We want a toy quadcopter for the big toy chains: ready to fly, for buyers of eight and up who have never flown one. It has to hold itself level and at height, do a flip on command, and show which way it's pointing in dim light. It's a cheap product and we plan 100,000 a year. The carton allows 350 mm square and 140 mm tall, and I want it under 150 g so it stays harmless and easy to ship. Six minutes in the air per charge, and no more than 11.5 W in hover.

It flies with our existing 2.4 GHz handset, out to 50 m. Our USB charger stays too: it takes a single 3.7 V lithium pack with a two-pole BT2.0 plug, and kids must be able to swap packs without tools. They'll fly in living rooms and on lawns, so keep the belly 50 mm off the ground. Flying into a wall mustn't put the blades against it. It should survive a 1.5 m fall, upside down included, and whatever does break should be replaceable with a small screwdriver. It has to pass the European and US toy-safety tests.

We mould plastics and run assembly in house, with our own tool room. Outside we have the usual toy-trade suppliers: small motors, cells, circuit boards, turned, headed and stamped metal, springs, die-cut sheet, printing and packaging.

---

**What the brief turns into**

The power limit binds before the mass limit, so I budget 105 g instead of 150 g. As drawn, the pieces add up to about 120 g (an estimate, to be weighed), and I use that figure below.

- Hover: 0.12 kg × 9.81 / 4 = 0.29 N per rotor.
- Energy: 11.5 W × 0.1 h = 1.15 Wh.
- Fall: 0.12 × 9.81 × 1.5 = 1.8 J, on any side.

**Large slow rotors, and what they force**

Ideal hover power is T^1.5 / √(2ρA). At the brief's 150 g, four 55 mm propellers need 11.8 W even with perfect motors and blades. Four 134 mm rotors need 4.9 W. The large rotor takes 4 mN·m to hover, and a 7 mm coreless motor stalls at 3.5 mN·m, so it must be geared.

| Choice | Alternative | Why it loses |
|---|---|---|
| 134 mm geared rotors | 55 mm direct drive | 11.8 W ideal exceeds the whole allowance |
| Two shells forming hollow arms | Flat plate and canopy | A 16 × 20 mm oval with 0.9 mm walls, if its halves cannot slide on each other, is some fifty times stiffer than a plate of equal area |
| Outboard guard hoops | Full rings | Over 420 mm of rim per rotor instead of 130 mm, and only 6.6 mm between neighbouring discs; overruled below for safety |
| Sintered bushes | Ball bearings | The journal runs at only 0.6 m/s; eight ball bearings per craft buy little |

The rotors stand on a 141 mm square. Each diagonal shares a hand, so the craft can turn without rolling.

**Torque from cell to blade**

One stage, module 0.4, with 9 and 61 teeth gives 6.78:1. I assume 86% mesh efficiency and 0.7 mN·m per ampere.

| Per rotor | Needed | At the motor |
|---|---|---|
| Hover, 0.29 N | 4 mN·m at 3,600 rpm | 0.69 mN·m at 24,400 rpm |
| Design point, 0.5 N | 7.1 mN·m at 4,800 rpm | 1.22 mN·m at 32,500 rpm |
| Current limit, 2 A | 8.2 mN·m available | 1.4 mN·m |

At the limit the tooth load is 1.4 / 1.8 = 0.78 N, or about 0.78 / (2 × 0.4 × 0.3) = 3 MPa of bending in a 2 mm face, where acetal teeth bear some 20 MPa for long. A blade that strikes something loads them harder, and that shock has to be tested.

**Holding 14 mm centres in a soft toy**

If the motor sat in one shell and the rotor in the other, every knock would move the mesh. One acetal frame therefore carries both: a socket for the motor and a tower with two bushes about 17.5 mm apart. Ribs in both shells clamp its ring. Pinion, wheel and frame are the same plastic, so warmth and moisture change them alike.

Lift passes from the propeller through its screw and the shaft. The shaft's head then pushes the wheel's hub against the lower bush.

**Landing on its back**

The hubs and blades are the highest points, so they land first. The propeller's neck reaches the upper bush after 0.25 mm. The frame flexes another 0.5 mm, and then the hub's shoulder meets the shell's collar. By then the shaft's head has sunk 0.75 mm. The gear cover's floor lies only 0.7 mm below it, so a blind pocket there gives it 1.1 mm.

**Walls and lawns**

Each guard rim runs through 85° outside its rotor. Against a flat wall, with the craft level, it keeps the tips at least 16 mm away. The rim lies below the disc, where it stays out of the blades' way, so a lean of about 35° uses that distance up. Inboard, a child's hand can reach the blades. The hoops must become full rings at blade height, which also cures the lean; their fit between the discs, the room to bend there without touching a blade, and their cost in hover power have to be worked out. Fingers can still come from above or below, so what a blade does to them has to be tested.

Two loop skids put the parting 84 mm up. The lowest belly feature, the switch slider, clears the floor by 59 mm.

**Pieces at 100,000 a year**

Volume pays for a mould for every plastic piece. I spend slides only on skids and lenses.

| Piece | Material, process | What the process asks |
|---|---|---|
| Upper and lower shells | ABS, moulded | 0.9 mm walls, draft, openings that pull straight |
| Drive frame | Acetal, moulded | Motor socket and tower bore cored from one mould half |
| Pinion, main gear | Acetal, moulded | All teeth in one half |
| Rotor shaft | Stainless 430, cold headed | Head and hexagon formed; only the journal ground |
| Propellers | PP, moulded | Gate sunk in a notch, clear of the bush |
| Guards, skids | PP, moulded | Parting along the widest line; a slide for the skids' spigots |
| Gear cover | PP, moulded | 0.5 mm panels, fed by 0.9 mm spokes; no slides |
| Battery door, switch plate | ABS, moulded | No slides |
| Lenses | PC, moulded | Two slides for the barbs |
| Flight board | FR4, etched and reflowed | All parts on top but the cell's socket |
| Pads | Foam and rubber, die cut | Flat outlines |

PP goes where blows land, because it bends before it cracks. ABS goes where gloss and stiffness count.

The gear covers are closed: through open ones, grass and hair would reach the teeth, and a small fingertip the wheel. Closing them with 0.9 mm of ABS would add 1.5 g (4 × 400 mm² × 0.9 mm). Thin panels in PP, the lighter plastic, add 0.3 g: 4 × (0.77 − 0.69 g).

**Cell, board and leads**

The bought cell is 3.7 V, 500 mAh and 30C, so it can give 15 A. Four motors at their 2 A limit draw 8 A, inside the 9 A BT2.0 plug. The cell lies in a belly bay behind a thumb-latched door. Foam holds it to the roof and leaves room for swelling. The lead lane beside it puts the cell 3.3 mm to one side, and it also lies 2.8 mm aft. Together that is 4.3 mm off centre, which shifts the craft's balance by 13 × 4.3 / 120 = 0.47 mm.

The 38 × 47 mm board carries the gyroscope, barometer, radio and four motor switches. If one of these transistors failed shorted, its motor would run on, so a fifth, of 10 mΩ, stands in the supply of all four. A resistor holds it off until the controller turns it on, and the controller gets its own power through the slide switch, so either can stop the motors. A 31 mm quarter-wave wire serves 2.4 GHz. Motor and lamp pairs run inside the arms to keyed plugs, and no lead crosses a moving joint. Red lamps mark the tail and green ones the nose.

**Assembly and repair**

1. Lenses, lamps, door, switch and its plate go into the lower shell.
2. The four drives drop in, then the board, and motors, lamps and switch are plugged into it.
3. The upper shell closes with twelve screws from below.
4. Shafts with their wheels go up through the bushes, followed by gear covers, guards, propellers and skids.
5. The cell is plugged in last and laid in its bay.

Propellers, guards and skids each come off from outside. A wheel or shaft comes out once the propeller and gear cover are off. A motor costs more work: propellers and guards off, then the twelve shell screws.

**Check against the brief**

| Target | Verdict |
|---|---|
| 350 mm square, 140 mm tall | Met: 310 × 310 × 121 mm |
| Under 150 g | Met by estimate: about 120 g, though over my 105 g budget |
| 11.5 W in hover | To be tested: 3 A × 3.7 V = 11.1 W, about 0.2 W of logic, 4.2² × 0.7 × 0.01 = 0.12 W in the motor cut-off and 0.04 W for the closed gear covers' 0.3 g make 11.46 W, so hardly any margin. About 0.3 g more uses it up. The full rings and upward lamps come on top, so other pieces must lose at least as much weight as these add, and some more for the lamps' power |
| Six minutes | Met in hover by estimate: 0.5 Ah / 3 A = 10 min. Constant full throttle would empty the cell in 0.5 / 6.5 = 4.6 min, but even at 1.33 times the weight that climb passes the 50 m range in √(2 × 50 / (0.33 × 9.81)) = 5.6 s, drag aside, so nobody can fly a whole charge that way |
| Level, height hold, flips | To be tested. I expect thrust of 1.6 times the weight on a full cell (0.29 × 1.6 = 0.46 N a rotor, short of the 0.5 N design point) and 1.33 at 3.7 V, so a flip late in a charge may fail. Either the craft must get lighter, or you must agree to flips early in a charge only, which I still have to ask |
| Heading in dim light | Missed from above: the red and green lamps shine downward, so only their glow on the ground shows; one more of each colour must shine upward. Their place in the upper shell, and leads that part when it comes off, have to be worked out. From below, to be tested |
| Your handset, 50 m range | To be tested; the board's radio must speak the handset's protocol, which I need from you |
| Charger and tool-free swap | Met in layout: single cell, BT2.0 plug, thumb latch. Whether a child's hand can work latch and plug is to be tested |
| 50 mm under the belly | Met: 59 mm |
| Blades off walls | Met when level with the guards resting on a flat wall; how far they bend in a hard knock is to be tested. Missed in a lean beyond about 35° or under a shelf; the full rings must cure both, so they have to reach above the blades |
| 1.5 m fall | To be tested on every side |
| Screwdriver repair | Met, with pressed or glued parts changed as sets: wheel with shaft, motor with pinion, bushes and frame, lamp with lens |
| Toy safety | Missed as drawn, by the thumb latch and the open inner sides of the rotors; all else is to be tested. The latch must need two movements at once, to keep toddlers from the cell. A second catch that a child of eight can still work without tools has to be worked out |
| 100,000 a year, cheap | Processes suit the volume; the cost per craft has to be worked out |

Three more weak spots remain. The closed gear covers let no cooling air in from below, so the motors' warmth has to be tested. The slide switch cuts only the logic, with resistors holding the motors and their cut-off off, so the cell should be unplugged for storage. The pinion's bore stretches 0.05 / 0.95, about 5%, on the motor shaft, so its grip needs an ageing test.

The model that follows doesn't have the full rings, the latch with two movements, the upward lamps or the weight saved elsewhere yet. These hold up its release.

design.py (build123d, millimetres) builds the pieces and their assembly, and ends with product, the parts list, where each made piece names the folder of its shop programs. Its other words: bodies: what moves as one, the first standing still; joins: how the copies of a body hold; joints: a tree, each at 0 in the pose drawn; after: joints that move first; holds_by: the pair that keeps a setting, or hand, or load; stops: copies that meet at the end of a range; couples: gears, screws, belts and cables; cables: drawn only; order: each copy with the way it comes from, and how far; show: about six seconds of the product at work; limbs: a latch, tab or flap that bends as part of its piece; yearly: how many are made in a year; spec: the ratings, loads, sizes and flows of such a product; drives: what moves each axis; balances: it walks, flies, swims or balances. Part 1 of 2:

FILE: design.py
"""Toy quadcopter: a moulded X shell, four geared rotors, guards and loop skids."""

import math
from bisect import bisect
from functools import cache
from itertools import accumulate

from build123d import *


# Heights count from the plane where the shells part. Along an arm, u runs outward and v across. The nose is at -y.
PARTING = 84
ROTOR_SQUARE = 141
ARM = ROTOR_SQUARE / math.sqrt(2)
ARM_ANGLES = (45, 135, 225, 315)
BLADE_ANGLES = (-42, 44, -44, 40)
WALL = 0.9
DRAFT, SLIGHT = 1, 0.6
RIB = 0.9
PLAY, SLIP, LEAD_IN = 0.1, 0.2, 0.3

# Skin. RIM: (u, v) of the widest line. CROWN, BELLY: (distance from the middle, height, fullness fore and aft, fullness at the sides)
WAIST = 31.5
POD_R = 16.5
RIM = [(28, 17.9), (40, 13.2), (55, 10.1), (67, 8.4), (74, 8), (82, 10.1), (91, 14), (95.5, 15.9)]
CROWN = [(0, 21.7, 2, 2), (14, 20.9, 2, 2), (28, 18.8, 2, 2), (42, 16.2, 1.9, 1.9), (57, 13.5, 1.8, 1.8), (68, 11.4, 1.8, 1.8),
         (78, 10.2, 1.8, 1.8), (90, 10.5, 2.3, 2.3), (99, 10.8, 2.8, 2.8)]
BELLY = [(0, -23.4, 4, 2.2), (20, -23.2, 4, 2.2), (35, -21.7, 3.8, 2.2), (50, -16, 2.7, 1.9), (65, -11.1, 2.3, 2), (78, -9.3, 2.4, 2.4),
         (90, -9.2, 3.3, 3.3), (99, -9.2, 4, 4)]
FAN_END = 60
LEAN = 0.04

# Thread-forming screws
SCREW_D, SCREW_L, LONG_SCREW_L, GUARD_SCREW_L, SCREW_HEAD, SCREW_POINT = 1.4, 5, 8, 10, (2.7, 1.15), 1.1
PILOT, CLEAR, HEAD_ROOM, BOSS_D, TIP_ROOM = 1.1, 1.6, 3, 3.1, 0.7
ROOT_SCREW, NECK_SCREW = (35, 25), (74.8, 5)  # (x, y) and (u, v)
WELL_FLOOR = -1
RIM_RIBS = (0.13, 0.47)  # shares of the rim's length
TONGUE_H, TONGUE_W = 1.5, 1.5
VENT_U, VENT_PITCH, VENT_W, VENT_L, VENTS = 38.2, 2.8, 1.3, 7, 3
CLIP_W, CLIP_SLOT, CLIP_DEPTH, ARM_CLIP, FRAME_CLIP = 3.4, 1.5, 2.6, (43.5, -3), (-20.4, 8)  # wire clips: (u, height of the top)

# Coreless motor, size 720
MOTOR_D, MOTOR_L, MOTOR_SHAFT_D, MOTOR_SHAFT_L, MOTOR_Z = 7, 20, 1, 5, -4.6
MOTOR_LEAD, MOTOR_PAD, PAD_CORNER, PAD_SQUEEZE, PAD_PEG = (1.4, 2.2), (3, 3, 2), 1, 0.4, 1.5

# Spur stage. The contact ratio is 1.38, and stays above 1 until the centres part by 0.17
MODULE, PINION_TEETH, GEAR_TEETH, SHIFT = 0.4, 9, 61, 0.4
PINION_D, GEAR_D, BACKLASH = 4.7, MODULE * (GEAR_TEETH + 2 - 2 * SHIFT), 0.1
CENTRES = MODULE * (PINION_TEETH + GEAR_TEETH) / 2
RATIO = GEAR_TEETH / PINION_TEETH
GEAR_Z, GEAR_FACE, GEAR_WEB, GEAR_RIM_R, GEAR_HUB_D, GEAR_HUB_L = -9, 2, 0.9, 10.5, 5.2, 3.1
GEAR_HOLES, GEAR_HOLE_D, GEAR_HOLE_R = 5, 6.5, 6.8
PINION_Z, PINION_L, PINION_BORE = MOTOR_Z - MOTOR_SHAFT_L, 3.2, 0.95

# Motor cage, (radius, height), and the collar over the rotor's tower, (height, radius), both from the foot up
CAGE = [(7.2, 6), (6.3, 10), (5.9, 13), (5.25, 21)]
CAGE_EDGE, CAGE_SLOT_W, CAGE_SLOT_R, CAGE_SLOT_Z = 1, 2.7, 3.8, (11.6, 15.4)
COLLAR = [(8, 9.2), (11, 6.8), (12.6, 6), (15, 5.1)]
COLLAR_TOP, COLLAR_EDGE, COLLAR_L, COLLAR_TAPER, COLLAR_HOLE = COLLAR[-1][0], 1.2, 11, 1.4, 5.1
COLLAR_VENT, COLLAR_VENT_U = (3.2, 6.2, 0.8), -6.5
TOWER_SEAT_D, TOWER_SEAT_L = 6.8, 2.2

# Rotor shaft and its bushes
BUSH_BORE, BUSH_D, BUSH_L, BUSH_BEVEL, BUSH_PROUD, BUSH_GRIP, END_FLOAT = 2.5, 5, 2, 0.2, 0.3, 0.08, 0.5  # sintered bush 2.5 x 5 x 2
BUSH_Z = (GEAR_Z + GEAR_HUB_L + END_FLOAT / 2, COLLAR_TOP - WALL - SLIP - BUSH_L)
SHAFT_D = BUSH_BORE - 0.04
KNURL_D, KNURL_L, KNURL_GRIP, SHAFT_HEAD_D, SHAFT_HEAD_H = 2.6, 2.8, 0.08, 4, 0.8
SHAFT_TOP, HEX_AF, HEX_L, HEX_PLAY, SHAFT_TIP_D = 24.6, 2.1, 6.5, 0.03, 1.8
PROP_SCREW_D, PROP_SCREW_PITCH, PROP_SCREW_L, PROP_SCREW_HEAD, PROP_CLEAR = 1.2, 0.25, 6, (2.3, 0.65), 1.3
TAP_DRILL, TAP_L, TAP_DRILL_L, PROP_SCREW_GRIP = 0.95, 3, 4.5, 2.4

# Drive frame
FRAME_Z, FRAME_R, FRAME_RING, TOWER_D, TOWER_BORE = -2.6, 15.1, 0.8, 6.9, 4.3
FRAME_SPOKES, RING_END_U = (22, -22, 100, -100), -4
TOWER_TOP = BUSH_Z[1] + BUSH_L - BUSH_PROUD
SOCKET_D, SOCKET_TOP, SOCKET_GRIP, SOCKET_BAND, SOCKET_FLOOR, SOCKET_SLOT, PINION_HOLE = 8.7, 2.5, 0.08, 2.8, 1, 1.4, 5.2
TAIL_U, TAIL_W, TAIL_H, TAIL_PIN, TAIL_PIN_U = -20.5, 3.8, 1.2, 1.4, -22.6

# Gear cover
COVER_R, COVER_TAIL_R, COVER_Z, COVER_SEAT, COVER_EAR_U, COVER_EAR_D, GEAR_OPENING_R = 14.1, 2.4, -11.4, -7.3, 14.6, 3.7, 13.1
COVER_PANELS, COVER_PANEL_R, COVER_PANEL_T, COVER_SPOKE, COVER_WALL, COVER_POCKET_D, TRAY_U, TRAY_R = 6, (3.7, 12.5), 0.5, 1.3, 0.9, 5, -15, 3.5
TRAY_Z = COVER_Z + WALL

# Guard. Spokes: (half width, height above the widest line) at the root and at the rim. Rim: (angle, half width, half height)
SEAT_R, SEAT_Z, SEAT_ANGLE, CAP_PROUD, CAP_WALL = 8.2, 4.4, 54, 0.4, 1
GUARD_SCREW_U, GUARD_SCREW_Z = 12.3, 7.2
PEG_R, PEG_ANGLE, PEG_D, PEG_L = 11.8, 34, 1.8, 2
FAN_U, FAN_ROOT, GUARD_R, SPOKE_ANGLE = -6, 18.5, 88, 29
GUARD_ROOT_Z, GUARD_RIM_Z, GUARD_TILT, GUARD_SWEEP = 4.8, 11.8, 18.7, 2.4
MID_SPOKE, SIDE_SPOKE = ((1.5, 4.1), (0.9, 1.1)), ((0.8, 2.8), (1.4, 1.2))
GUARD_RIM = [(0, 1.6, 1.4), (SPOKE_ANGLE, 1.15, 1.8), (42.4, 0.8, 2.1)]
SPOKE_BLEND = [(5, 0), (3.75, 0.1), (2.5, 0.4), (1.25, 1.2), (0, 2.6)]  # (distance from the rim's middle, added half width)

# Propeller. BLADE: (radius, leading edge, trailing edge, thickness). TWIST: (radius, height, slope across the blade)
BLADE = [(0, 7.4, -7.4, 1.3), (5, 7.4, -7.9, 1.3), (15.7, 7.3, -13.8, 0.85), (67.3, 6.9, -5.8, 0.85)]
TWIST = [(0, 36.3, 0), (6, 36.3, 0.14), (16, 36.4, 0.21), (40, 35.7, 0.26), (67, 34.6, 0.29)]
CAMBER, BLADE_FULL, TIP_CORNERS = 0.022, 6, (5.5, 4)
HUB_Z = BUSH_Z[1] + BUSH_L + END_FLOAT / 2
NECK_D, HUB_EDGE, CRASH_GAP = 4.4, 0.4, 0.5
GATE_NOTCH_W, GATE_NOTCH_DEPTH = 2, 0.6
HUB = [(3.2, COLLAR_TOP + CRASH_GAP + END_FLOAT / 2), (3.55, 33), (4.4, 35.95)]
RECESS_D, RECESS_Z = 5, SHAFT_TOP - PROP_SCREW_GRIP + PROP_SCREW_L

# Skid. LEG: (height, x, y, half width, half depth)
SKID_AT, SKID_Z, SHOE_Z, SKID_BEND = 38, -25, -23.8, 7
FOOT_Z = SHOE_Z + PLAY
LEG = [(SHOE_Z, 38.2, 38, 3.7, 3.2), (-27, 39, 38.5, 3.5, 2.7), (-31, 40.3, 39.5, 3, 2.2), (-36, 41.5, 40.6, 2.6, 2), (-47, 43.6, 42.3, 2.3, 1.9),
       (-61, 44.8, 43.4, 2.1, 1.9), (-PARTING + SKID_BEND + 1.9, 45.1, 43.8, 2.1, 1.9)]
LEG_STEPS, POCKET_W, POCKET_Z, NOTCH_Z = 20, 1.3, (-29, -31, -33), -36
SPIGOT_D, SPIGOT_TOP, SKID_SCREW_X, DIMPLE_X, DIMPLE_D, DIMPLE_Z, DIMPLE_DRAFT = 6.8, -21.5, 36.1, 39.3, 2.2, -28, 4
SKID_SEAT = SKID_Z + LONG_SCREW_L + SLIP
FOOT_R, FOOT_TOP_R, FOOT_TOP_Z, FOOT_LEAN = 4.3, 7.2, -7, 2

# Battery bay, door and switch
BELLY_Z, PLINTH_W, PLINTH_REAR = -20.6, 39, 30.6
BAY_W, BAY_FRONT, BAY_REAR, BAY_ROOF, LANE_X = 33, -25.7, 24.5, BELLY_Z + 11.8, 13.5
CELL, CELL_ROOM = (25, 43, 8), (26, 45)  # pouch cell 802540
CELL_AT, CELL_Z = (SLIP + (CELL_ROOM[0] - BAY_W) / 2, BAY_REAR - SLIP - CELL[1] / 2), BAY_ROOF - CELL[2]
STOP_Y, LANE_WALL_X, LANE_WALLS = BAY_REAR - SLIP - CELL_ROOM[1], CELL_AT[0] + (CELL_ROOM[0] + RIB) / 2, ((-18, -8), (20.5, 25))
END_PAD, END_PAD_X, DOOR_PAD, CELL_PAD_CORNER = (18, 6, 3), -5.5, (18, 24, 4), 1
ROOF_WINDOW, ROOF_PITCH, LANE_WINDOW, LANE_WINDOW_Y = (21, 11.5), 14.2, (3.6, 13), -6
HINGE_Y, KNUCKLE_R, HINGE_PIN_D, HINGE_PIN_L, DOOR_SWING = 22, 1.4, 2.6, 1.7, 120
DOOR_T, DOOR_ROOT_T, DOOR_TAPER, DOOR_RIB_H = 1, 1.8, (13, 19), 1.6
HINGE_Z, DOOR_TOP, DOOR_FLOOR = BELLY_Z + KNUCKLE_R, BELLY_Z + DOOR_ROOT_T, BELLY_Z + DOOR_T
LATCH_W, LATCH_T, LATCH_Y, LATCH_R, LATCH_TOP, LATCH_TAB, LEDGE_Z, BARB = 10, 0.9, -23.7, 1.7, BELLY_Z + 8.6, 2.4, BELLY_Z + 2.3, 0.9
BARB_Z, LATCH_SWING, LATCH_RELIEF = LEDGE_Z + SLIP, 9.5, 20  # the door's edge leans back from the tab by the relief's angle
SWITCH, SWITCH_Y, SWITCH_PITCH, SWITCH_PIN_L, SLIDER, SLIDER_L, SWITCH_TRAVEL = (8.6, 3.7, 3.7), 27.6, 2.5, 3.5, 1.5, 4, 2
PLATE_T, PLATE_FRONT, PLATE_SCREW, PLATE_FINGER, DISH_W, DISH_T = 2.8, 24.9, (14, 28), 4.5, 12, 2

# Lamps
LENS_U, LENS, LENS_SEAT, LENS_WINDOW, LENS_CATCH, LENS_BARB, LENS_WALL = 66.2, (12, 7, 1.6), -8.8, (9.6, 5.6), -3, 0.4, 1
LAMP_D, LAMP_PITCH, LAMP_LEAD_L, LAMP_SEAT, LAMP_FLANGE = 3, 2.54, 4, 4.5, 1
LAMP_Z = LENS_SEAT + LAMP_SEAT + LAMP_FLANGE

# Two-part connectors: (poles, pitch, the socket's length, depth and height, its offset from the pins, the plug's grip, the pins' holes)
MOTOR_LINK = (2, 1.25, 4.25, 3.2, 4.2, 0.45, 1.5, 0.5)  # Molex PicoBlade
SWITCH_LINK = (3, 1.25, 5.5, 3.2, 4.2, 0.45, 1.5, 0.5)  # Molex PicoBlade
LAMP_LINK = (2, 1.5, 4.5, 3.5, 4.5, -0.45, 1.2, 0.7)  # JST ZH
CELL_LINK = (2, 2, 6.2, 3.6, 6, 0, 6, 1.1)  # BT2.0

# Flight board. Its sockets: (x, y, turn)
BOARD, BOARD_T, BOARD_Z, BOARD_HOLE, BOARD_HOLE_D, BOARD_CORNER = (38, 47), 0.8, BAY_ROOF + CELL_LINK[4], 16, 1.7, 5
BOARD_PEG_D, BOARD_PEG_HOLE = 2, 2.1
SOCKET_Y, MOTOR_SOCKET_X, LAMP_SOCKET_X, PLUG_Y = 20.2, 11.8, 6.1, 6
BARO_AT, FOAM, FOAM_CORNER, FOAM_WINDOW = (-14.5, 7), (7, 7, 2), 1, 3.4
ANTENNA_D, ANTENNA_HOLE, ANTENNA_L, ANTENNA_RISE, ANTENNA_AT = 0.6, 0.8, 31, 14, (0, -17.3)

ARMS = [Location((0, 0, 0), (0, 0, angle)) for angle in ARM_ANGLES]
PODS = [arm * Location((ARM, 0, 0)) for arm in ARMS]
BASE = (Align.CENTER, Align.CENTER, Align.MIN)
NECK_SPOTS = [(NECK_SCREW[0], side * NECK_SCREW[1]) for side in (1, -1)]
SKID_U = SKID_AT * math.sqrt(2)


def polar(radius, angle):
    return radius * math.cos(math.radians(angle)), radius * math.sin(math.radians(angle))


def corners(x, y):
    return [(x, y), (-x, y), (-x, -y), (x, -y)]


ROOT_SPOTS = corners(*ROOT_SCREW)
PEG_SPOTS = [polar(PEG_R, PEG_ANGLE), polar(PEG_R, -PEG_ANGLE)]
BOARD_SCREWS = [spot for spot in corners(BOARD_HOLE, BOARD_HOLE) if max(spot) > 0]
BOARD_PEG = (-BOARD_HOLE, -BOARD_HOLE)
MOTOR_SOCKETS = [(x, y, 0 if y > 0 else 180) for x, y in corners(MOTOR_SOCKET_X, SOCKET_Y)]
LAMP_SOCKETS = [(x, y, 180 if y > 0 else 0) for x, y in corners(LAMP_SOCKET_X, SOCKET_Y)]
SWITCH_SOCKET, CELL_SOCKET = (0, SOCKET_Y, 0), (LANE_X, PLUG_Y, 90)


def poles(link, socket=(0, 0, 0)):
    """Where a socket's pins stand, from pole 1 on."""
    count, pitch = link[:2]
    steps = (polar(pitch * (k - (count - 1) / 2), socket[2]) for k in range(count))
    return [(socket[0] + dx, socket[1] + dy) for dx, dy in steps]


def eased(rows, x):
    """The row at x, on curves that pass through all rows and never overshoot them."""
    x = min(max(x, rows[0][0]), rows[-1][0])
    k = min(bisect([row[0] for row in rows], x), len(rows) - 1) - 1
    step = rows[k + 1][0] - rows[k][0]
    t = (x - rows[k][0]) / step

    def slope(i, c):
        before, after = ((rows[j + 1][c] - rows[j][c]) / (rows[j + 1][0] - rows[j][0]) for j in (max(i - 1, 0), min(i, len(rows) - 2)))
        return 2 * before * after / (before + after) if before * after > 0 else 0

    return [(1 + 2 * t) * (1 - t) ** 2 * rows[k][c] + t * t * (3 - 2 * t) * rows[k + 1][c]
            + step * t * (1 - t) * ((1 - t) * slope(k, c) - t * slope(k + 1, c)) for c in range(1, len(rows[0]))]


def post(d, root, end, mode=Mode.ADD, draft=DRAFT):
    """A round boss, pin or hole, d across at the height root, that narrows by the draft toward the height end."""
    tip = d / 2 - abs(end - root) * math.tan(math.radians(draft))
    with Locations((0, 0, min(root, end))):
        if draft:
            Cone(*((d / 2, tip) if end > root else (tip, d / 2)), abs(end - root), align=BASE, mode=mode)
        else:
            Cylinder(d / 2, abs(end - root), align=BASE, mode=mode)


def peg(d, root, end, draft=DRAFT):
    """A pin or spigot with a lead-in at its end."""
    shoulder = end - math.copysign(1.5 * LEAD_IN, end - root)
    post(d, root, shoulder, draft=draft)
    post(d - 2 * abs(shoulder - root) * math.tan(math.radians(draft)), shoulder, end, draft=30)


def pilot(mouth, end, mode=Mode.ADD):
    """The hole in which a screw forms its thread."""
    post(PILOT, mouth, end, mode, SLIGHT)


def prism(outline, root, end, mode=Mode.ADD, draft=DRAFT):
    """An outline at the height root, drawn to the height end; it narrows by the draft on the way."""
    way, shrink = Vector(0, 0, end - root), abs(end - root) * math.tan(math.radians(draft))
    solids = []
    for face in outline.faces():
        face = face.translate((0, 0, root))
        rim = face.outer_wire()
        solids.append(Solid.make_loft([rim, rim.offset_2d(-shrink, Kind.INTERSECTION).translate(way)], True) if draft else Solid.extrude(face, way))
    add(solids, mode=mode)


def oblong(length, width, corner=0, at=(0, 0), turn=0):
    with BuildSketch(mode=Mode.PRIVATE) as plan:
        with Locations(Location(at, turn)):
            RectangleRounded(length, width, corner) if corner else Rectangle(length, width)
    return plan.sketch


def slot(start, end, radius):
    a, b = Vector(start), Vector(end)
    with BuildSketch(mode=Mode.PRIVATE) as plan:
        with Locations((a + b) / 2):
            SlotCenterToCenter((b - a).length, 2 * radius, rotation=math.degrees(math.atan2(b.Y - a.Y, b.X - a.X)))
    return plan.sketch


def teardrop(radius, tail_u, tail_r):
    """Two circles, on the rotor's axis and inboard of it, and their tangents."""
    angle = math.degrees(math.acos((radius - tail_r) / tail_u))
    (a, b), (c, d) = polar(radius, angle), polar(tail_r, angle)
    with BuildSketch(mode=Mode.PRIVATE) as plan:
        with BuildLine():
            ThreePointArc((a, -b), (radius, 0), (a, b))
            Line((a, b), (tail_u + c, d))
            ThreePointArc((tail_u + c, d), (tail_u - tail_r, 0), (tail_u + c, -d))
            Line((tail_u + c, -d), (a, -b))
        make_face()
    return plan.sketch


def wire_clip(u, top, root):
    """A fin across the arm, whose slot grips two motor leads side by side"""
    with BuildPart(mode=Mode.PRIVATE) as clip:
        prism(oblong(RIB, CLIP_W, at=(u, 0)), top, root, draft=-SLIGHT)
        with BuildSketch(Plane.YZ.offset(u)):
            half = CLIP_SLOT / 2
            Polygon((0, top - CLIP_DEPTH), (half, top - CLIP_DEPTH), (half + 0.02, top - 2 * LEAD_IN), (half + LEAD_IN, top), (0, top), align=None)
            mirror(about=Plane.YZ)
        extrude(amount=RIB, both=True, mode=Mode.SUBTRACT)
    return clip.part


def oval(plane, half, above, below, bow=lambda across: 0, full=2.6):
    """A bar's section, widest on the line that bow gives, where the mould parts."""
    turns = [math.radians(a) for a in (0, 8, 25, 50, 72, 90, 108, 130, 155, 172, 180)]
    sides = []
    for high in (above, -below):
        rises = [0, *(math.sin(t) ** (2 / full) for t in turns[1:-1]), 0]
        acrosses = [half * (1 - LEAN * r) * math.copysign(abs(math.cos(t)) ** (2 / full), math.cos(t)) for t, r in zip(turns, rises)]
        sides.append(Edge.make_spline([plane.from_local_coords((a, bow(a) + high * r)) for a, r in zip(acrosses, rises)], parameters=list(range(11))))
    return Face(Wire(sides))


# The skin

@cache
def rim_line():
    corner = WAIST / math.sqrt(2)
    return Edge.make_spline([Vector(p) for p in ((corner, corner), *RIM, (ARM, POD_R))], [Vector(1, -1).normalized(), Vector(1, 0)], scale=False)


def half_section(rows, share, wall, side):
    """From the arm's spine to its rim. Toward the middle the sections fan out, until the first lies across the waist."""
    edge, way, corner = rim_line() @ share, rim_line() % share, WAIST / math.sqrt(2)
    spine = max(edge.X - corner * max(0, (FAN_END - edge.X) / (FAN_END - corner)) ** 2, 0)
    rim = edge + Vector(way.Y, -way.X) * wall
    skew = rim.X - spine
    full = eased(rows, edge.length)[1 if side > 0 else 2]

    def point(s):
        turn = math.pi / 2 * s * s * (3 - 2 * s)
        rise = math.cos(turn) ** (2 / full) if s < 1 else 0
        out = math.sin(turn) ** (2 / full) * (1 - LEAN * rise) * rim.X
        part = 2 * out / (spine + math.sqrt(spine**2 + 4 * skew * out)) if s else 0
        u, v = spine + part * skew, part * rim.Y
        high = eased(rows, math.hypot(u, v))[0]
        return Vector(u, side * v, (high - math.copysign(1, high) * wall) * rise)

    fine = [point(k / 80) for k in range(81)]
    run = [0, *accumulate((b - a).length for a, b in zip(fine, fine[1:]))]
    spots = [(bisect(run, s := run[-1] * k / 12) - 1, s) for k in range(1, 12)]
    points = [fine[0], *(point((i + (s - run[i]) / (run[i + 1] - run[i])) / 80) for i, s in spots), fine[-1]]
    ways = [(b - a).normalized() * (run[-1] / 12) for a, b in (fine[:2], fine[-2:])]
    return Edge.make_spline(points, ways, parameters=list(range(13)), scale=False)


def skin(rows, wall=0):
    """Half of the body as a solid: one arm lofted, its pod's nose revolved, both mirrored to the other three. With wall, the room inside."""
    sections = [[half_section(rows, k / 26, wall, side) for side in (1, -1)] for k in range(27)]
    arm = Shell.make_loft([Wire(pair) for pair in sections])
    nose = Face.revolve(sections[-1][1], 180, Axis((ARM, 0, 0), (0, 0, 1)))
    faces = [face.rotate(Axis.Z, ARM_ANGLES[0]) for face in (*arm.faces(), nose)]
    for plane in (Plane.XZ, Plane.YZ):
        faces += [face.mirror(plane) for face in faces]
    dome = Shell(faces)
    rim = Wire([edge for edge in dome.edges() if abs((edge @ 0.5).Z) < 1e-4])
    return Solid(Shell([*dome.faces(), Face(rim)]))


def rim_places():
    """Places on one arm's rim, with x pointing into the body."""
    spots = [(rim_line() @ share, rim_line() % share) for share in RIM_RIBS]
    return [Location((p.X, side * p.Y, 0), (0, 0, side * math.degrees(math.atan2(-way.X, way.Y)))) for p, way in spots for side in (1, -1)]


# Upper shell

def cage(wall=0):
    (foot, z0), knee, flank, (top, z1) = [(r - wall, z) for r, z in CAGE]
    with BuildPart(mode=Mode.PRIVATE) as part:
        with BuildSketch(Plane.XZ) as profile:
            with BuildLine():
                ThreePointArc((foot, z0), knee, flank)
                Polyline(flank, (top, z1 - wall), (0, z1 - wall), (0, z0), (foot, z0))
            make_face()
            if not wall:
                fillet(profile.vertices().group_by(Axis.Y)[-1].sort_by(Axis.X)[-1], CAGE_EDGE)
        revolve(axis=Axis.Z)
    return part.part.translate((-CENTRES, 0, 0))


def collar(wall=0):
    """The fairing over the rotor's tower. It rises out of the pod in a blend, and narrows into the cage."""
    foot, top = COLLAR[0][0], COLLAR_TOP - wall
    with BuildPart(mode=Mode.PRIVATE) as part:
        for z in (foot + (top - foot) * k / 4 for k in range(5)):
            radius = eased(COLLAR, z)[0] - 1.2 * wall
            with BuildSketch(Plane.XY.offset(z)):
                add(teardrop(radius, -COLLAR_L, radius - COLLAR_TAPER))
        loft()
        if not wall:
            fillet(part.edges().group_by(Axis.Z)[-1], COLLAR_EDGE)
    return part.part


def cage_slot(bottom):
    """A cooling slot on +x, open at the top and round at the bottom."""
    r, top = CAGE_SLOT_W / 2, CAGE[-1][1] + 0.5
    with BuildPart(mode=Mode.PRIVATE) as part:
        with BuildSketch(Plane.YZ.offset(CAGE_SLOT_R)):
            with BuildLine():
                end = ThreePointArc((PLAY - r, bottom + r - SLIP), (0, bottom), (r - PLAY, bottom + r - SLIP))
                Polyline(end @ 1, (r + PLAY, top), (-r - PLAY, top), end @ 0)
            make_face()
        extrude(amount=CAGE[0][0] - CAGE_SLOT_R)
    return part.part


def guard_seat(grow=0, lift=0, lean=2):
    """The notch in the pod's shoulder that the guard's root fills."""
    apex, reach, top = -grow / math.sin(math.radians(SEAT_ANGLE)), 2 * POD_R, COLLAR[2][0]
    du, dv = polar(reach, SEAT_ANGLE)
    with BuildSketch(mode=Mode.PRIVATE) as wedge:
        Polygon((apex, 0), (apex + du, -dv), (reach, -dv), (reach, dv), (apex + du, dv), align=None)
    with BuildPart(mode=Mode.PRIVATE) as part:
        low = SEAT_Z + lift
        add(Solid.make_loft([wedge.face().outer_wire().translate((-(z - SEAT_Z) * math.tan(math.radians(lean)), 0, z)) for z in (low, top)], True))
        with Locations(Rot(0, 0, 180)):
            post(2 * (SEAT_R - grow), low, top, Mode.SUBTRACT, lean)
        post(2 * POD_R + 4, low, top, Mode.INTERSECT, 0)
    return part.part


def tower_seat():
    """The ring under the collar that steadies the top of the rotor's tower"""
    roof = COLLAR_TOP - WALL
    with BuildPart(mode=Mode.PRIVATE) as ring:
        post(TOWER_SEAT_D + 2 * WALL + 2 * LEAD_IN, roof - TOWER_SEAT_L, COLLAR_TOP, draft=-5 * DRAFT)
        post(TOWER_SEAT_D, roof - TOWER_SEAT_L, COLLAR_TOP, Mode.SUBTRACT)
        post(TOWER_SEAT_D + 4 * LEAD_IN, roof - TOWER_SEAT_L, roof - TOWER_SEAT_L + 1.2, Mode.SUBTRACT, 30)
    return ring.part


@cache
def upper_outside():
    with BuildPart(mode=Mode.PRIVATE) as part:
        add(skin(CROWN))
        with Locations(*PODS):
            add(collar())
            add(cage())
    return part.part


@cache
def upper_room():
    top = CROWN[0][1]
    with BuildPart(mode=Mode.PRIVATE) as pod:
        add(guard_seat(WALL, -WALL))
        with Locations((GUARD_SCREW_U, 0)):
            post(BOSS_D + 0.5, SEAT_Z - WALL / 2, TONGUE_H)
        for angle in FRAME_SPOKES:  # ribs that hold the drive frame down
            prism(oblong(4, RIB, at=polar(FRAME_R + 0.8, angle), turn=angle), 0, GUARD_SCREW_Z, draft=-SLIGHT)
        with Locations((-CENTRES, 0)):  # a peg presses the motor onto its shoulder, between the leads however the can is turned
            post(PAD_PEG, MOTOR_Z + MOTOR_L + MOTOR_PAD[2] - PAD_SQUEEZE, top, draft=-DRAFT)
        add(tower_seat())
    with BuildPart(mode=Mode.PRIVATE) as bosses:
        for u, v in NECK_SPOTS:
            prism(slot((u, v), (u, 1.8 * v), BOSS_D / 2), 0, top, draft=-SLIGHT)
        with Locations(*NECK_SPOTS):
            pilot(0, WELL_FLOOR + SCREW_L + TIP_ROOM, Mode.SUBTRACT)
    with BuildPart(mode=Mode.PRIVATE) as part:
        add(skin(CROWN, WALL))
        with Locations(*PODS):
            add(collar(WALL))
            add(cage(WALL))
            add(pod.part, mode=Mode.SUBTRACT)
        with Locations(*ARMS):
            add(bosses.part, mode=Mode.SUBTRACT)
        with Locations(*ROOT_SPOTS):
            post(BOSS_D, 0, top, Mode.SUBTRACT, -SLIGHT)
            pilot(0, WELL_FLOOR + SCREW_L + TIP_ROOM)
    return part.part


@cache
def upper_openings():
    with BuildPart(mode=Mode.PRIVATE) as pod:
        add(guard_seat())
        with Locations((GUARD_SCREW_U, 0)):
            post(CLEAR, SEAT_Z, TONGUE_H - 0.3, draft=0)
        with Locations(*PEG_SPOTS):
            post(PEG_D + SLIP, SEAT_Z, SEAT_Z - WALL - 0.3, draft=0)
            post(PEG_D + SLIP + 2 * LEAD_IN, SEAT_Z, SEAT_Z - LEAD_IN, draft=45)
        post(COLLAR_HOLE, COLLAR_TOP - WALL - 0.3, COLLAR_TOP + 1, draft=0)
        prism(oblong(*COLLAR_VENT, (COLLAR_VENT_U, 0)), COLLAR_TOP - WALL - 0.3, COLLAR_TOP + 1, draft=0)
        for angle in (45, 135, 225, 315):
            with Locations(Location((-CENTRES, 0), angle)):
                add(cage_slot(CAGE_SLOT_Z[polar(1, angle)[0] > 0]))
    return [solid.moved(place) for place in PODS for solid in pod.solids()]


def make_upper_shell():
    with BuildPart() as shell:
        add(upper_outside())
        add(upper_room(), mode=Mode.SUBTRACT)
        add(upper_openings(), mode=Mode.SUBTRACT)
    return shell.part


# Lower shell

def skid_foot(wall=0):
    with BuildPart(mode=Mode.PRIVATE) as part:
        for z in (SPIGOT_TOP + wall + SLIP if wall else FOOT_Z, FOOT_TOP_Z):
            share = (z - SKID_Z) / (FOOT_TOP_Z - SKID_Z)
            with BuildSketch(Plane((SKID_U - FOOT_LEAN * share, 0, z))):
                Circle(FOOT_R + (FOOT_TOP_R - FOOT_R) * share - wall)
        loft()
    return part.part


@cache
def lower_outside():
    with BuildPart(mode=Mode.PRIVATE) as plinth:
        prism(oblong(PLINTH_W, 8, 3, (0, PLINTH_REAR - 4)), BELLY_Z - 1, BAY_ROOF, draft=-2 * DRAFT)
    with BuildPart(mode=Mode.PRIVATE) as part:
        add(skin(BELLY))
        add(plinth.part)
        prism(oblong(3 * WAIST, 3 * WAIST), BELLY_Z, SKID_Z - 1, Mode.SUBTRACT, 0)  # the belly is flat round the door
        with Locations(*ARMS):
            add(skid_foot())
            with Locations((ARM + COVER_EAR_U, 0)):
                post(BOSS_D + 0.1, FRAME_Z - 0.4, COVER_SEAT - 1)
    return part.part


@cache
def lower_room():
    low, roof = BELLY_Z - 3, BAY_ROOF + WALL
    with BuildPart(mode=Mode.PRIVATE) as pod:  # seat of the gear cover, and what carries the drive frame
        prism(teardrop(COVER_R + PLAY + WALL, TAIL_U, COVER_TAIL_R + PLAY + WALL), COVER_SEAT + WALL, COVER_Z, draft=0)
        with Locations((COVER_EAR_U, 0)):
            post(BOSS_D, COVER_SEAT, FRAME_Z)
        prism(slot((TAIL_PIN_U, 0), (TAIL_U, 0), BOSS_D / 2), COVER_SEAT, FRAME_Z)
        with Locations((TAIL_PIN_U, 0)):
            peg(TAIL_PIN, FRAME_Z, FRAME_Z + TAIL_H + 1)
        for angle in FRAME_SPOKES:  # the ring lies on these ribs, and their steps centre it
            prism(oblong(4, RIB, at=polar(FRAME_R + 0.6, angle), turn=angle), FRAME_Z, COVER_SEAT, draft=-DRAFT)
            with BuildSketch(Plane.XZ.rotated((0, 0, angle))):
                inner, outer = FRAME_R + PLAY, POD_R + 1
                Polygon((inner, FRAME_Z), (outer, FRAME_Z), (outer, 0), (inner + 2 * LEAD_IN, 0), (inner, FRAME_Z / 2), align=None)
            extrude(amount=RIB / 2, both=True)
        with Locations((GUARD_SCREW_U, 0)):  # the guard's screw ties the pod's halves together
            post(BOSS_D, 0, COVER_SEAT, draft=-SLIGHT)
            pilot(TONGUE_H, GUARD_SCREW_Z - GUARD_SCREW_L - TIP_ROOM, Mode.SUBTRACT)
    with BuildPart(mode=Mode.PRIVATE) as arm:  # screw wells, lens socket, rim ribs and wire clip
        for u, v in NECK_SPOTS:
            prism(slot((u, v), (u, 1.8 * v), HEAD_ROOM / 2 + WALL), 0, BELLY[3][1], draft=-SLIGHT)
        prism(oblong(*(size + 2 * WALL for size in LENS_WINDOW), 1.5, (LENS_U, 0)), LENS_CATCH, BELLY[3][1], draft=-2 * DRAFT)
        prism(oblong(LENS[0] + 2, LENS[1] + 2, 4, (LENS_U, 0)), LENS_SEAT + WALL, BELLY[3][1], draft=-DRAFT)
        with Locations(*rim_places()):
            prism(oblong(2 * (WALL + TONGUE_W), RIB), 0, low, draft=-SLIGHT)
        add(wire_clip(*ARM_CLIP, low))
    with BuildPart(mode=Mode.PRIVATE) as bay:  # the bay's box, the switch's box, the board's posts and the inner wells
        prism(oblong(BAY_W + 2 * WALL - 0.3, BAY_REAR - BAY_FRONT + 2 * WALL - 0.3, 1.5, (0, (BAY_FRONT + BAY_REAR) / 2)), roof, low, draft=-DRAFT)
        prism(oblong(3 * WAIST, 3 * WAIST), BELLY_Z + WALL, low, draft=0)
        prism(oblong(SWITCH[0] + 2 * WALL + 2 * SLIP, 8, 1, (0, SWITCH_Y - 0.5)), BELLY_Z + SWITCH[2] + WALL, low, draft=-DRAFT)
        with GridLocations(2 * PLATE_SCREW[0], 0, 2, 1):
            prism(oblong(BOSS_D, 9, 1, (0, PLATE_SCREW[1] - 0.5)), BELLY_Z - PLATE_T + LONG_SCREW_L + SLIP, low, draft=-DRAFT)
        with Locations(*ROOT_SPOTS):
            post(HEAD_ROOM + 2 * WALL, 0, low, draft=-SLIGHT)
        prism(oblong(PLINTH_W - 0.4, HINGE_PIN_D + 2.2, 0.5, (0, HINGE_Y)), HINGE_Z + HINGE_PIN_D / 2 + 1, low, draft=0)
        with GridLocations(2 * BOARD_HOLE, 2 * BOARD_HOLE, 2, 2):
            post(BOSS_D, BOARD_Z, low, draft=-SLIGHT)
        with Locations(*BOARD_SCREWS):
            pilot(BOARD_Z, BOARD_Z + BOARD_T - SCREW_L - TIP_ROOM, Mode.SUBTRACT)
        with Locations(BOARD_PEG):  # it enters only its own hole, so the board goes in one way
            peg(BOARD_PEG_D, BOARD_Z, BOARD_Z + BOARD_T + 1)
        # the ledge for the door's barb, solid out to the nose
        prism(oblong(LATCH_W + 1, 6, at=(0, BAY_FRONT - 2)), LEDGE_Z, roof + 1, Mode.SUBTRACT, -SLIGHT)
        prism(oblong(LATCH_W + 3, 5, at=(0, BAY_FRONT - 2)), LEDGE_Z, low, draft=-DRAFT)
    with BuildPart(mode=Mode.PRIVATE) as part:
        add(skin(BELLY, WALL))
        add(bay.part, mode=Mode.SUBTRACT)
        with Locations(*ARMS):
            add(skid_foot(WALL))
            add(arm.part, mode=Mode.SUBTRACT)
        with Locations(*PODS):
            add(pod.part, mode=Mode.SUBTRACT)
        with Locations(*corners(SKID_SCREW_X, SKID_AT)):  # bosses for the skids' screws
            post(BOSS_D, SKID_SEAT, SPIGOT_TOP, Mode.SUBTRACT, -DRAFT)
    return part.part


@cache
def lower_tongues():
    """What stands above the parting: the rim ribs' ends, which centre the upper shell, and the guards' bosses"""
    with BuildPart(mode=Mode.PRIVATE) as tongue:
        with BuildSketch(Plane.XZ):
            Polygon((WALL + PLAY, 0), (WALL + TONGUE_W, 0), (WALL + TONGUE_W, TONGUE_H), (WALL + 0.6, TONGUE_H), align=None)
        extrude(amount=RIB / 2, both=True)
    with BuildPart(mode=Mode.PRIVATE) as boss:
        with Locations((GUARD_SCREW_U, 0)):
            post(BOSS_D, 0, TONGUE_H, draft=SLIGHT)
            pilot(TONGUE_H, 0, Mode.SUBTRACT)
    return [*(tongue.solid().moved(arm * place) for arm in ARMS for place in rim_places()), *(boss.solid().moved(pod) for pod in PODS)]


@cache
def lower_openings():
    low, switch_top = BELLY_Z - 1, BELLY_Z + SWITCH[2]
    with BuildPart(mode=Mode.PRIVATE) as arm:
        with Locations((ARM, 0)):  # gear opening and the cover's seat
            prism(teardrop(COVER_R + PLAY, TAIL_U, COVER_TAIL_R + PLAY), COVER_SEAT, COVER_Z, draft=0)
            prism(teardrop(GEAR_OPENING_R, -CENTRES, PINION_HOLE / 2 + 0.6), COVER_SEAT, COVER_SEAT + WALL + 0.3, draft=0)
            with Locations((COVER_EAR_U, 0)):
                post(COVER_EAR_D + 2 * PLAY, COVER_SEAT, COVER_Z, draft=0)
            with Locations((COVER_EAR_U, 0), (TAIL_U, 0)):
                pilot(COVER_SEAT, FRAME_Z + 0.3)
        with Locations(*NECK_SPOTS):
            post(HEAD_ROOM, WELL_FLOOR, BELLY[2][1], draft=-SLIGHT)
            post(CLEAR, WELL_FLOOR, 0, draft=0)
        with Locations((LENS_U, 0)):
            prism(oblong(LENS[0] + SLIP, LENS[1] + SLIP, 3), LENS_SEAT, BELLY[3][1], draft=-DRAFT)
            prism(oblong(*LENS_WINDOW, 0.8), LENS_CATCH + 0.3, LENS_SEAT, draft=-DRAFT)
        for k in range(VENTS):
            u = VENT_U - k * VENT_PITCH
            prism(slot((u, -VENT_L / 2), (u, VENT_L / 2), VENT_W / 2), low, BELLY_Z + WALL + 1.5, draft=0)
    with BuildPart(mode=Mode.PRIVATE) as bay:
        prism(oblong(BAY_W, BAY_REAR - BAY_FRONT, 0.8, (0, (BAY_FRONT + BAY_REAR) / 2)), BELLY_Z, BAY_ROOF)
        # flat walls hold the cell: one ahead of it, on which the door shuts, with a rib to back it, and two beside it
        with BuildSketch(Plane.YZ.offset(LATCH_W / 2)):
            Polygon((STOP_Y - RIB, DOOR_FLOOR), (STOP_Y - LEAD_IN - PLAY, DOOR_FLOOR), (STOP_Y - PLAY, DOOR_FLOOR + 1), (STOP_Y, BAY_ROOF),
                    (STOP_Y - RIB - SLIP, BAY_ROOF), align=None)
        extrude(amount=-BAY_W, mode=Mode.SUBTRACT)
        front = BAY_FRONT - 1
        prism(oblong(RIB, STOP_Y - RIB / 2 - front, at=(-LATCH_W / 2 - 1.5, (STOP_Y - RIB / 2 + front) / 2)), DOOR_TOP, BAY_ROOF, Mode.SUBTRACT, -SLIGHT)
        for start, end in LANE_WALLS:
            with BuildSketch(Plane.XZ.offset(-start)):
                inner, outer = LANE_WALL_X - RIB / 2, LANE_WALL_X + RIB / 2
                Polygon((inner + LEAD_IN + PLAY, CELL_Z), (outer, CELL_Z), (outer + PLAY, BAY_ROOF), (inner, BAY_ROOF), (inner + PLAY, CELL_Z + 1), align=None)
            extrude(amount=start - end, mode=Mode.SUBTRACT)
        # ways for the cell's socket and for air
        prism(oblong(CELL_LINK[3] + 4 * SLIP, CELL_LINK[2] + 4 * SLIP, 0.5, (LANE_X, PLUG_Y)), BAY_ROOF, BAY_ROOF + WALL + 0.3, draft=0)
        prism(oblong(*LANE_WINDOW, 1, (LANE_X, LANE_WINDOW_Y)), BAY_ROOF, BAY_ROOF + WALL + 0.3, draft=0)
        with Locations(CELL_AT), GridLocations(0, ROOF_PITCH, 1, 3):
            prism(oblong(*ROOF_WINDOW, 2), BAY_ROOF, BAY_ROOF + WALL + 0.3, draft=0)
        # notches for the door's pins
        prism(oblong(BAY_W + 2 * HINGE_PIN_L, HINGE_PIN_D + SLIP, at=(0, HINGE_Y)), BELLY_Z, HINGE_Z + HINGE_PIN_D / 2 + PLAY, draft=0)
        with Locations((0, SWITCH_Y)):  # the switch's pocket, and the way for its plug
            prism(oblong(SWITCH[0] + SLIP, SWITCH[1] + SLIP), switch_top, BELLY_Z, draft=-DRAFT)
            prism(oblong(SWITCH[0] + SLIP + 4 * LEAD_IN, SWITCH[1] + SLIP + 2 * LEAD_IN), BELLY_Z, BELLY_Z + 1.2, draft=30)
            prism(oblong(SWITCH_LINK[2] + 1, SWITCH[1] + PLAY, 0.5), switch_top, switch_top + SWITCH_PIN_L + 1, draft=SLIGHT)
        with Locations((0, PLATE_SCREW[1])), GridLocations(2 * PLATE_SCREW[0], 0, 2, 1):
            pilot(BELLY_Z, BELLY_Z - PLATE_T + LONG_SCREW_L + TIP_ROOM)
        with Locations(*ROOT_SPOTS):
            post(HEAD_ROOM, WELL_FLOOR, BELLY[2][1], draft=-SLIGHT)
            post(CLEAR, WELL_FLOOR, 0, draft=0)
        with Locations(*corners(SKID_AT, SKID_AT)):  # sockets for the skids' spigots
            post(SPIGOT_D + SLIP, FOOT_Z, SPIGOT_TOP)
        with Locations(*corners(SKID_SCREW_X, SKID_AT)):
            pilot(SPIGOT_TOP, SKID_SEAT + 0.3)
    return [*(solid.moved(place) for place in ARMS for solid in arm.solids()), *bay.solids()]


def make_lower_shell():
    with BuildPart() as shell:
        add(lower_outside())
        add(lower_room(), mode=Mode.SUBTRACT)
        add(lower_openings(), mode=Mode.SUBTRACT)
        add(lower_tongues())
    return shell.part


# The drive

@cache
def frame_upper_bores():
    with BuildPart(mode=Mode.PRIVATE) as part:
        post(BUSH_D - BUSH_GRIP, BUSH_Z[1], TOWER_TOP, draft=0)
        post(BUSH_D + 0.4, TOWER_TOP, TOWER_TOP - LEAD_IN, draft=45)
        post(TOWER_BORE, BUSH_Z[1], BUSH_Z[0] + BUSH_L, draft=SLIGHT)
        with Locations((-CENTRES, 0)):
            post(MOTOR_D - SOCKET_GRIP, MOTOR_Z, MOTOR_Z + SOCKET_BAND, draft=0)
            post(MOTOR_D - SOCKET_GRIP, MOTOR_Z + SOCKET_BAND, SOCKET_TOP, draft=-SLIGHT)
            post(MOTOR_D + 0.4, SOCKET_TOP, SOCKET_TOP - 0.5, draft=30)
            prism(oblong(SOCKET_SLOT, SOCKET_D + 1), SOCKET_TOP, 1, draft=2 * DRAFT)
    return part.part


def make_drive_frame():
    with BuildPart() as frame:
        post(2 * FRAME_R, FRAME_Z, 0)
        post(2 * (FRAME_R - FRAME_RING), 0, FRAME_Z, Mode.SUBTRACT)
        # the ring ends behind the ribs that clamp it; inboard, the tail holds the frame
        prism(oblong(FRAME_R, 3 * FRAME_R, at=(RING_END_U - FRAME_R / 2, 0)), FRAME_Z, 0, Mode.SUBTRACT, 0)
        for angle in (*FRAME_SPOKES, 180):
            prism(oblong(FRAME_R - 0.4, RIB + PLAY, at=polar(FRAME_R / 2 - 0.2, angle), turn=angle), FRAME_Z, 0)
        post(TOWER_D, FRAME_Z, TOWER_TOP, draft=SLIGHT)
        post(TOWER_D, FRAME_Z, BUSH_Z[0] + BUSH_PROUD, draft=2 * DRAFT)
        prism(slot((TAIL_PIN_U, 0), (-CENTRES, 0), TAIL_W / 2), FRAME_Z, FRAME_Z + TAIL_H)
        add(wire_clip(*FRAME_CLIP, FRAME_Z + TAIL_H))
        with Locations((-CENTRES, 0)):
            post(SOCKET_D, FRAME_Z, SOCKET_TOP, draft=SLIGHT)
            post(SOCKET_D, FRAME_Z, MOTOR_Z - SOCKET_FLOOR)
            post(PINION_HOLE, MOTOR_Z - SOCKET_FLOOR, MOTOR_Z, Mode.SUBTRACT, 0)
        with Locations((TAIL_PIN_U, 0)):
            post(TAIL_PIN + SLIP, FRAME_Z, FRAME_Z + TAIL_H, Mode.SUBTRACT, 0)
        add(frame_upper_bores(), mode=Mode.SUBTRACT)
        post(BUSH_D - BUSH_GRIP, BUSH_Z[0], BUSH_Z[0] + BUSH_L, Mode.SUBTRACT, 0)
        post(BUSH_D + 0.4, BUSH_Z[0] + BUSH_PROUD, BUSH_Z[0] + BUSH_PROUD + 0.3, Mode.SUBTRACT, 45)
    return frame.part


def make_bush():
    with BuildPart() as bush:
        post(BUSH_D, 0, BUSH_L, draft=0)
        post(BUSH_BORE, 0, BUSH_L, Mode.SUBTRACT, 0)
        chamfer(bush.edges().filter_by(GeomType.CIRCLE), BUSH_BEVEL)
    return bush.part


def hexagon(across):
    with BuildSketch(mode=Mode.PRIVATE) as plan:
        RegularPolygon(across / 2, 6, major_radius=False)
    return plan.sketch


def make_rotor_shaft():
    neck = SHAFT_TOP - HEX_L
    with BuildPart() as shaft:
        prism(hexagon(HEX_AF), neck, SHAFT_TOP, draft=0)
        post(SHAFT_TIP_D, SHAFT_TOP, neck, Mode.INTERSECT, -30)
        post(SHAFT_D, GEAR_Z, neck, draft=0)
        post(KNURL_D, GEAR_Z, GEAR_Z + KNURL_L, draft=0)
        post(SHAFT_HEAD_D, GEAR_Z - SHAFT_HEAD_H, GEAR_Z, draft=0)
        fillet(shaft.edges().sort_by(Axis.Z)[0], 0.3)
        post(PROP_SCREW_D, SHAFT_TOP, SHAFT_TOP - TAP_L, Mode.SUBTRACT, 0)
        post(TAP_DRILL, SHAFT_TOP, SHAFT_TOP - TAP_DRILL_L, Mode.SUBTRACT, 0)
    return shaft.part


def toothed(teeth, shift, outside_d, backlash):
    """Involute teeth of 20 degrees, one of them on +x. Inside the base circle the flanks are radial."""
    pitch_r, pressure = MODULE * teeth / 2, math.radians(20)
    base_r, tip_r, root_r = pitch_r * math.cos(pressure), outside_d / 2, pitch_r - MODULE * (1.25 - shift)
    thick = MODULE * (math.pi / 2 + 2 * shift * math.tan(pressure)) - backlash

    def half_angle(r):
        roll = math.acos(min(base_r / r, 1))
        return math.degrees(thick / (2 * pitch_r) + math.tan(pressure) - pressure - math.tan(roll) + roll)

    start = max(root_r, base_r)
    radii = (start, (start + tip_r) / 2, tip_r)
    with BuildSketch(mode=Mode.PRIVATE) as plan:
        with BuildLine():
            edges = []
            for k in range(teeth):
                at, foot = 360 * k / teeth, half_angle(root_r)
                rising, falling = ([Vector(polar(r, at + side * half_angle(r))) for r in radii] for side in (-1, 1))
                before, after, following = (Vector(polar(root_r, at + turn)) for turn in (-foot, foot, 360 / teeth - foot))
                edges += [Edge.make_three_point_arc(*rising), Edge.make_line(rising[2], falling[2]), Edge.make_three_point_arc(*falling[::-1]),
                          Edge.make_line(after, following)]
                if root_r < base_r:
                    edges += [Edge.make_line(before, rising[0]), Edge.make_line(falling[0], after)]
            add(edges)
        make_face()
    return plan.sketch

def make_main_gear():
    with BuildPart() as gear:
        extrude(toothed(GEAR_TEETH, -SHIFT, GEAR_D, BACKLASH), GEAR_FACE)
        post(GEAR_D - 3 * LEAD_IN, GEAR_FACE, 0, Mode.INTERSECT, -55)  # the teeth slide into mesh from below
        post(2 * GEAR_RIM_R, GEAR_FACE, GEAR_WEB, Mode.SUBTRACT, 5)
        post(GEAR_HUB_D, 0, GEAR_HUB_L)
        with PolarLocations(GEAR_HOLE_R, GEAR_HOLES, 180 / GEAR_HOLES):
            post(GEAR_HOLE_D, GEAR_WEB, 0, Mode.SUBTRACT, 0)
        post(KNURL_D - KNURL_GRIP, 0, GEAR_HUB_L, Mode.SUBTRACT, 0)
        post(KNURL_D + 0.4, 0, LEAD_IN, Mode.SUBTRACT, 45)
    return gear.part


def make_pinion():  # pressed on with the shaft backed from behind, by a flat anvil that stops on the shaft's end
    with BuildPart() as pinion:
        extrude(toothed(PINION_TEETH, SHIFT, PINION_D, 0), PINION_L)
        post(PINION_D - 4 * LEAD_IN, 0, PINION_L, Mode.INTERSECT, -50)
        post(PINION_BORE, 0, PINION_L, Mode.SUBTRACT, 0)
        post(PINION_BORE + 2 * LEAD_IN, PINION_L, PINION_L - 2 * LEAD_IN, Mode.SUBTRACT, 30)
    return pinion.part


def make_motor_pad():
    with BuildPart() as pad:
        with BuildSketch():
            RectangleRounded(*MOTOR_PAD[:2], PAD_CORNER)
        extrude(amount=MOTOR_PAD[2])
    return pad.part


def make_gear_cover():
    inner_r, outer_r = COVER_PANEL_R
    with BuildSketch(mode=Mode.PRIVATE) as panels:  # where the closed floor is thinned between its spokes
        Circle(outer_r)
        Circle(inner_r, mode=Mode.SUBTRACT)
        with PolarLocations(outer_r / 2, COVER_PANELS):
            Rectangle(outer_r + 1, COVER_SPOKE, mode=Mode.SUBTRACT)
        fillet(panels.vertices(), 0.7)
        Circle(COVER_POCKET_D / 2)  # the shaft's head dips in here when the craft lands on its back
    outline, brim = teardrop(COVER_R, TAIL_U, COVER_TAIL_R), COVER_SEAT - LEAD_IN
    with BuildPart() as cover:
        prism(outline, brim, COVER_Z, draft=2 * DRAFT)
        fillet(cover.edges().group_by(Axis.Z)[0], 0.7)
        prism(outline, brim, COVER_SEAT, draft=40)
        with Locations((COVER_EAR_U, 0)):
            post(COVER_EAR_D, brim, COVER_Z, draft=SLIGHT)
            post(COVER_EAR_D, brim, COVER_SEAT, draft=40)
        prism(teardrop(COVER_R - COVER_WALL, TRAY_U, TRAY_R), COVER_SEAT, TRAY_Z, Mode.SUBTRACT, 2 * DRAFT)
        with Locations((COVER_EAR_U, 0), (TAIL_U, 0)):
            post(CLEAR, COVER_Z, COVER_SEAT, Mode.SUBTRACT, 0)
        prism(panels.sketch, COVER_Z + COVER_PANEL_T, TRAY_Z, Mode.SUBTRACT, 0)
    return cover.part


# Propellers

def blade_height(x, y):
    """The middle surface of both blades, for the hand that turns anticlockwise."""
    height, slope = eased(TWIST, abs(x))
    return height + math.copysign(slope, x) * y - CAMBER * y * y


def blade_section(x, lead, trail, thick):
    middle = (lead + trail) / 2
    return oval(Plane((x, middle, 0), (0, 1, 0), (1, 0, 0)), (lead - trail) / 2, thick / 2, thick / 2, lambda a: blade_height(x, middle + a), BLADE_FULL)


@cache
def hub_recess():
    with BuildPart(mode=Mode.PRIVATE) as part:
        post(RECESS_D, TWIST[0][1] + 2, RECESS_Z)
        post(PROP_CLEAR, RECESS_Z, SHAFT_TOP, draft=0)
    return part.part


@cache
def make_propeller_ccw():
    (x0, *widest), (radius, *tip) = BLADE[2:]
    with BuildSketch(mode=Mode.PRIVATE) as plan:
        Polygon((-1, -20), (x0, widest[1] - PLAY), (radius - PLAY, tip[1] - PLAY), (radius - PLAY, tip[0] + PLAY), (-1, widest[0] + 0.5), align=None)
        for end, corner in zip((0, -1), TIP_CORNERS):
            fillet(plan.vertices().group_by(Axis.X)[-1].sort_by(Axis.Y)[end], corner)
    with BuildPart(mode=Mode.PRIVATE) as blade:
        loft([blade_section(x0 + (radius - x0) * k / 6, *(a + (b - a) * k / 6 for a, b in zip(widest, tip))) for k in range(7)])
        prism(plan.sketch, HUB_Z, 2 * TWIST[0][1], Mode.INTERSECT, 0)
        loft([blade_section(x, *eased(BLADE[:3], x)) for x in (x0 * k / 6 for k in range(7))])
    mouth = SHAFT_TOP - HEX_L + 1
    with BuildPart() as propeller:
        with PolarLocations(0, 2):
            add(blade.part)
        with BuildSketch(Plane.XZ) as profile:  # in a crash the hub's shoulder lands on the shell's collar, before the frame's spokes yield
            with BuildLine():
                shank = Line(HUB[0], HUB[1])
                TangentArc(HUB[1], HUB[2], tangent=shank % 1)
                Polyline(HUB[2], (0, HUB[2][1]), (0, HUB_Z), (NECK_D / 2 - 0.03, HUB_Z), (NECK_D / 2, HUB[0][1]), HUB[0])
            make_face()
            fillet(profile.vertices().group_by(Axis.Y)[1].sort_by(Axis.X)[-1], HUB_EDGE)
        revolve(axis=Axis.Z)
        add(hub_recess(), mode=Mode.SUBTRACT)
        # the bore funnels into a hexagon
        prism(hexagon(HEX_AF + HEX_PLAY), SHAFT_TOP, mouth, Mode.SUBTRACT, 0)
        post(BUSH_BORE, mouth, mouth + 1, Mode.SUBTRACT, 15)
        post(BUSH_BORE, mouth, HUB_Z, Mode.SUBTRACT, -SLIGHT)
        post(BUSH_BORE + 2 * LEAD_IN, HUB_Z, HUB_Z + 2 * LEAD_IN, Mode.SUBTRACT, 30)
        # the gate's stub lies sunk in a notch of the thrust face, clear of the bush
        prism(oblong(NECK_D, GATE_NOTCH_W, at=(NECK_D / 2, 0)), HUB_Z, HUB_Z + GATE_NOTCH_DEPTH, Mode.SUBTRACT, 5 * DRAFT)
    return propeller.part


def make_propeller_cw():
    anticlockwise = make_propeller_ccw()
    with BuildPart() as propeller:
        mirror(anticlockwise, about=Plane.XZ)
    return propeller.part


# Guards and skids

def guard_height(radius, angle):
    """The widest line of spokes and rim, about the centre of the guard's fan."""
    rim = GUARD_RIM_Z + GUARD_TILT * (1 - math.cos(math.radians(angle)))
    return GUARD_ROOT_Z + (rim - GUARD_ROOT_Z) * max((radius - FAN_ROOT) / (GUARD_R - FAN_ROOT), 0) ** GUARD_SWEEP


def guard_point(radius, angle):
    u, v = polar(radius, angle)
    return Vector(FAN_U + u, v, guard_height(radius, angle))


def pod_dome(wall):
    line = half_section(CROWN, 1, wall, 1).translate((-ARM, 0, 0))
    outline = Wire([line, Edge.make_line(line @ 1, (0, 0, 0)), Edge.make_line((0, 0, 0), line @ 0)])
    return Solid.revolve(Face(outline).rotate(Axis.Z, 90), 360, Axis.Z)


@cache
def guard_hollow():
    with BuildPart(mode=Mode.PRIVATE) as part:
        add(pod_dome(CAP_WALL - CAP_PROUD))
        add(guard_seat(-CAP_WALL - 0.3, lean=-DRAFT), mode=Mode.INTERSECT)
        prism(oblong(4 * POD_R, HEAD_ROOM + 1.6), SEAT_Z, COLLAR_TOP, Mode.SUBTRACT, -DRAFT)
        with Locations(*PEG_SPOTS):
            post(PEG_D, SEAT_Z, COLLAR_TOP, Mode.SUBTRACT, -DRAFT)
    return part.part


@cache
def guard_screw_hole():
    with BuildPart(mode=Mode.PRIVATE) as part:
        with Locations((GUARD_SCREW_U, 0)):
            post(HEAD_ROOM, GUARD_SCREW_Z, COLLAR_TOP, draft=-DRAFT)
            post(CLEAR, GUARD_SCREW_Z, SEAT_Z, draft=0)
    return part.part


def spoke_section(radius, angle, root, end, flare=0):
    share = (radius - FAN_ROOT) / (GUARD_R - FAN_ROOT)
    half, above = (a + (b - a) * share for a, b in zip(root, end))
    plane = Plane(guard_point(radius, angle), polar(1, angle + 90), polar(1, angle))
    bow = lambda across: guard_height(radius, angle + math.degrees(across / radius)) - guard_height(radius, angle)
    return oval(plane, half + flare, above, 0.35 + (end[1] - 0.35) * share, bow)


def make_guard():
    tip = GUARD_RIM[-1][0]
    with BuildPart() as guard:
        add(pod_dome(-CAP_PROUD))
        add(guard_seat(-PLAY, lean=-DRAFT), mode=Mode.INTERSECT)
        for angle, (root, end) in ((0, MID_SPOKE), (SPOKE_ANGLE, SIDE_SPOKE), (-SPOKE_ANGLE, SIDE_SPOKE)):
            blend = GUARD_R - SPOKE_BLEND[0][0]
            loft([spoke_section(FAN_ROOT + (blend - FAN_ROOT) * k / 8, angle, root, end) for k in range(9)])
            loft([spoke_section(GUARD_R - back, angle, root, end, flare) for back, flare in SPOKE_BLEND])
        sections = []
        for angle in (tip * k / 6 for k in range(-6, 7)):
            half, high = eased(GUARD_RIM, abs(angle))
            sections.append(oval(Plane(guard_point(GUARD_R, angle), polar(-1, angle), polar(1, angle + 90)), half, high, high))
        loft(sections)
        add(guard_hollow(), mode=Mode.SUBTRACT)
        with Locations(*PEG_SPOTS):
            peg(PEG_D, SEAT_Z, SEAT_Z - PEG_L)
        add(guard_screw_hole(), mode=Mode.SUBTRACT)
    return guard.part


def leg_section(z):
    x, y, wide, deep = eased(LEG[::-1], z)
    return oval(Plane((x, y, z), (0, 1, 0), (0, 0, -1)), deep, wide, wide, full=3)


def pocket_section(z):
    """The pocket that cores the leg's flare from its inboard side"""
    x, y, wide, _ = eased(LEG[::-1], z)
    floor, mouth = POCKET_W / 2, POCKET_W / 2 + SLIP
    return Face(Wire.make_polygon([(x - PLAY, y - floor, z), (x - PLAY, y + floor, z), (x - wide - 1, y + mouth, z), (x - wide - 1, y - mouth, z)]))
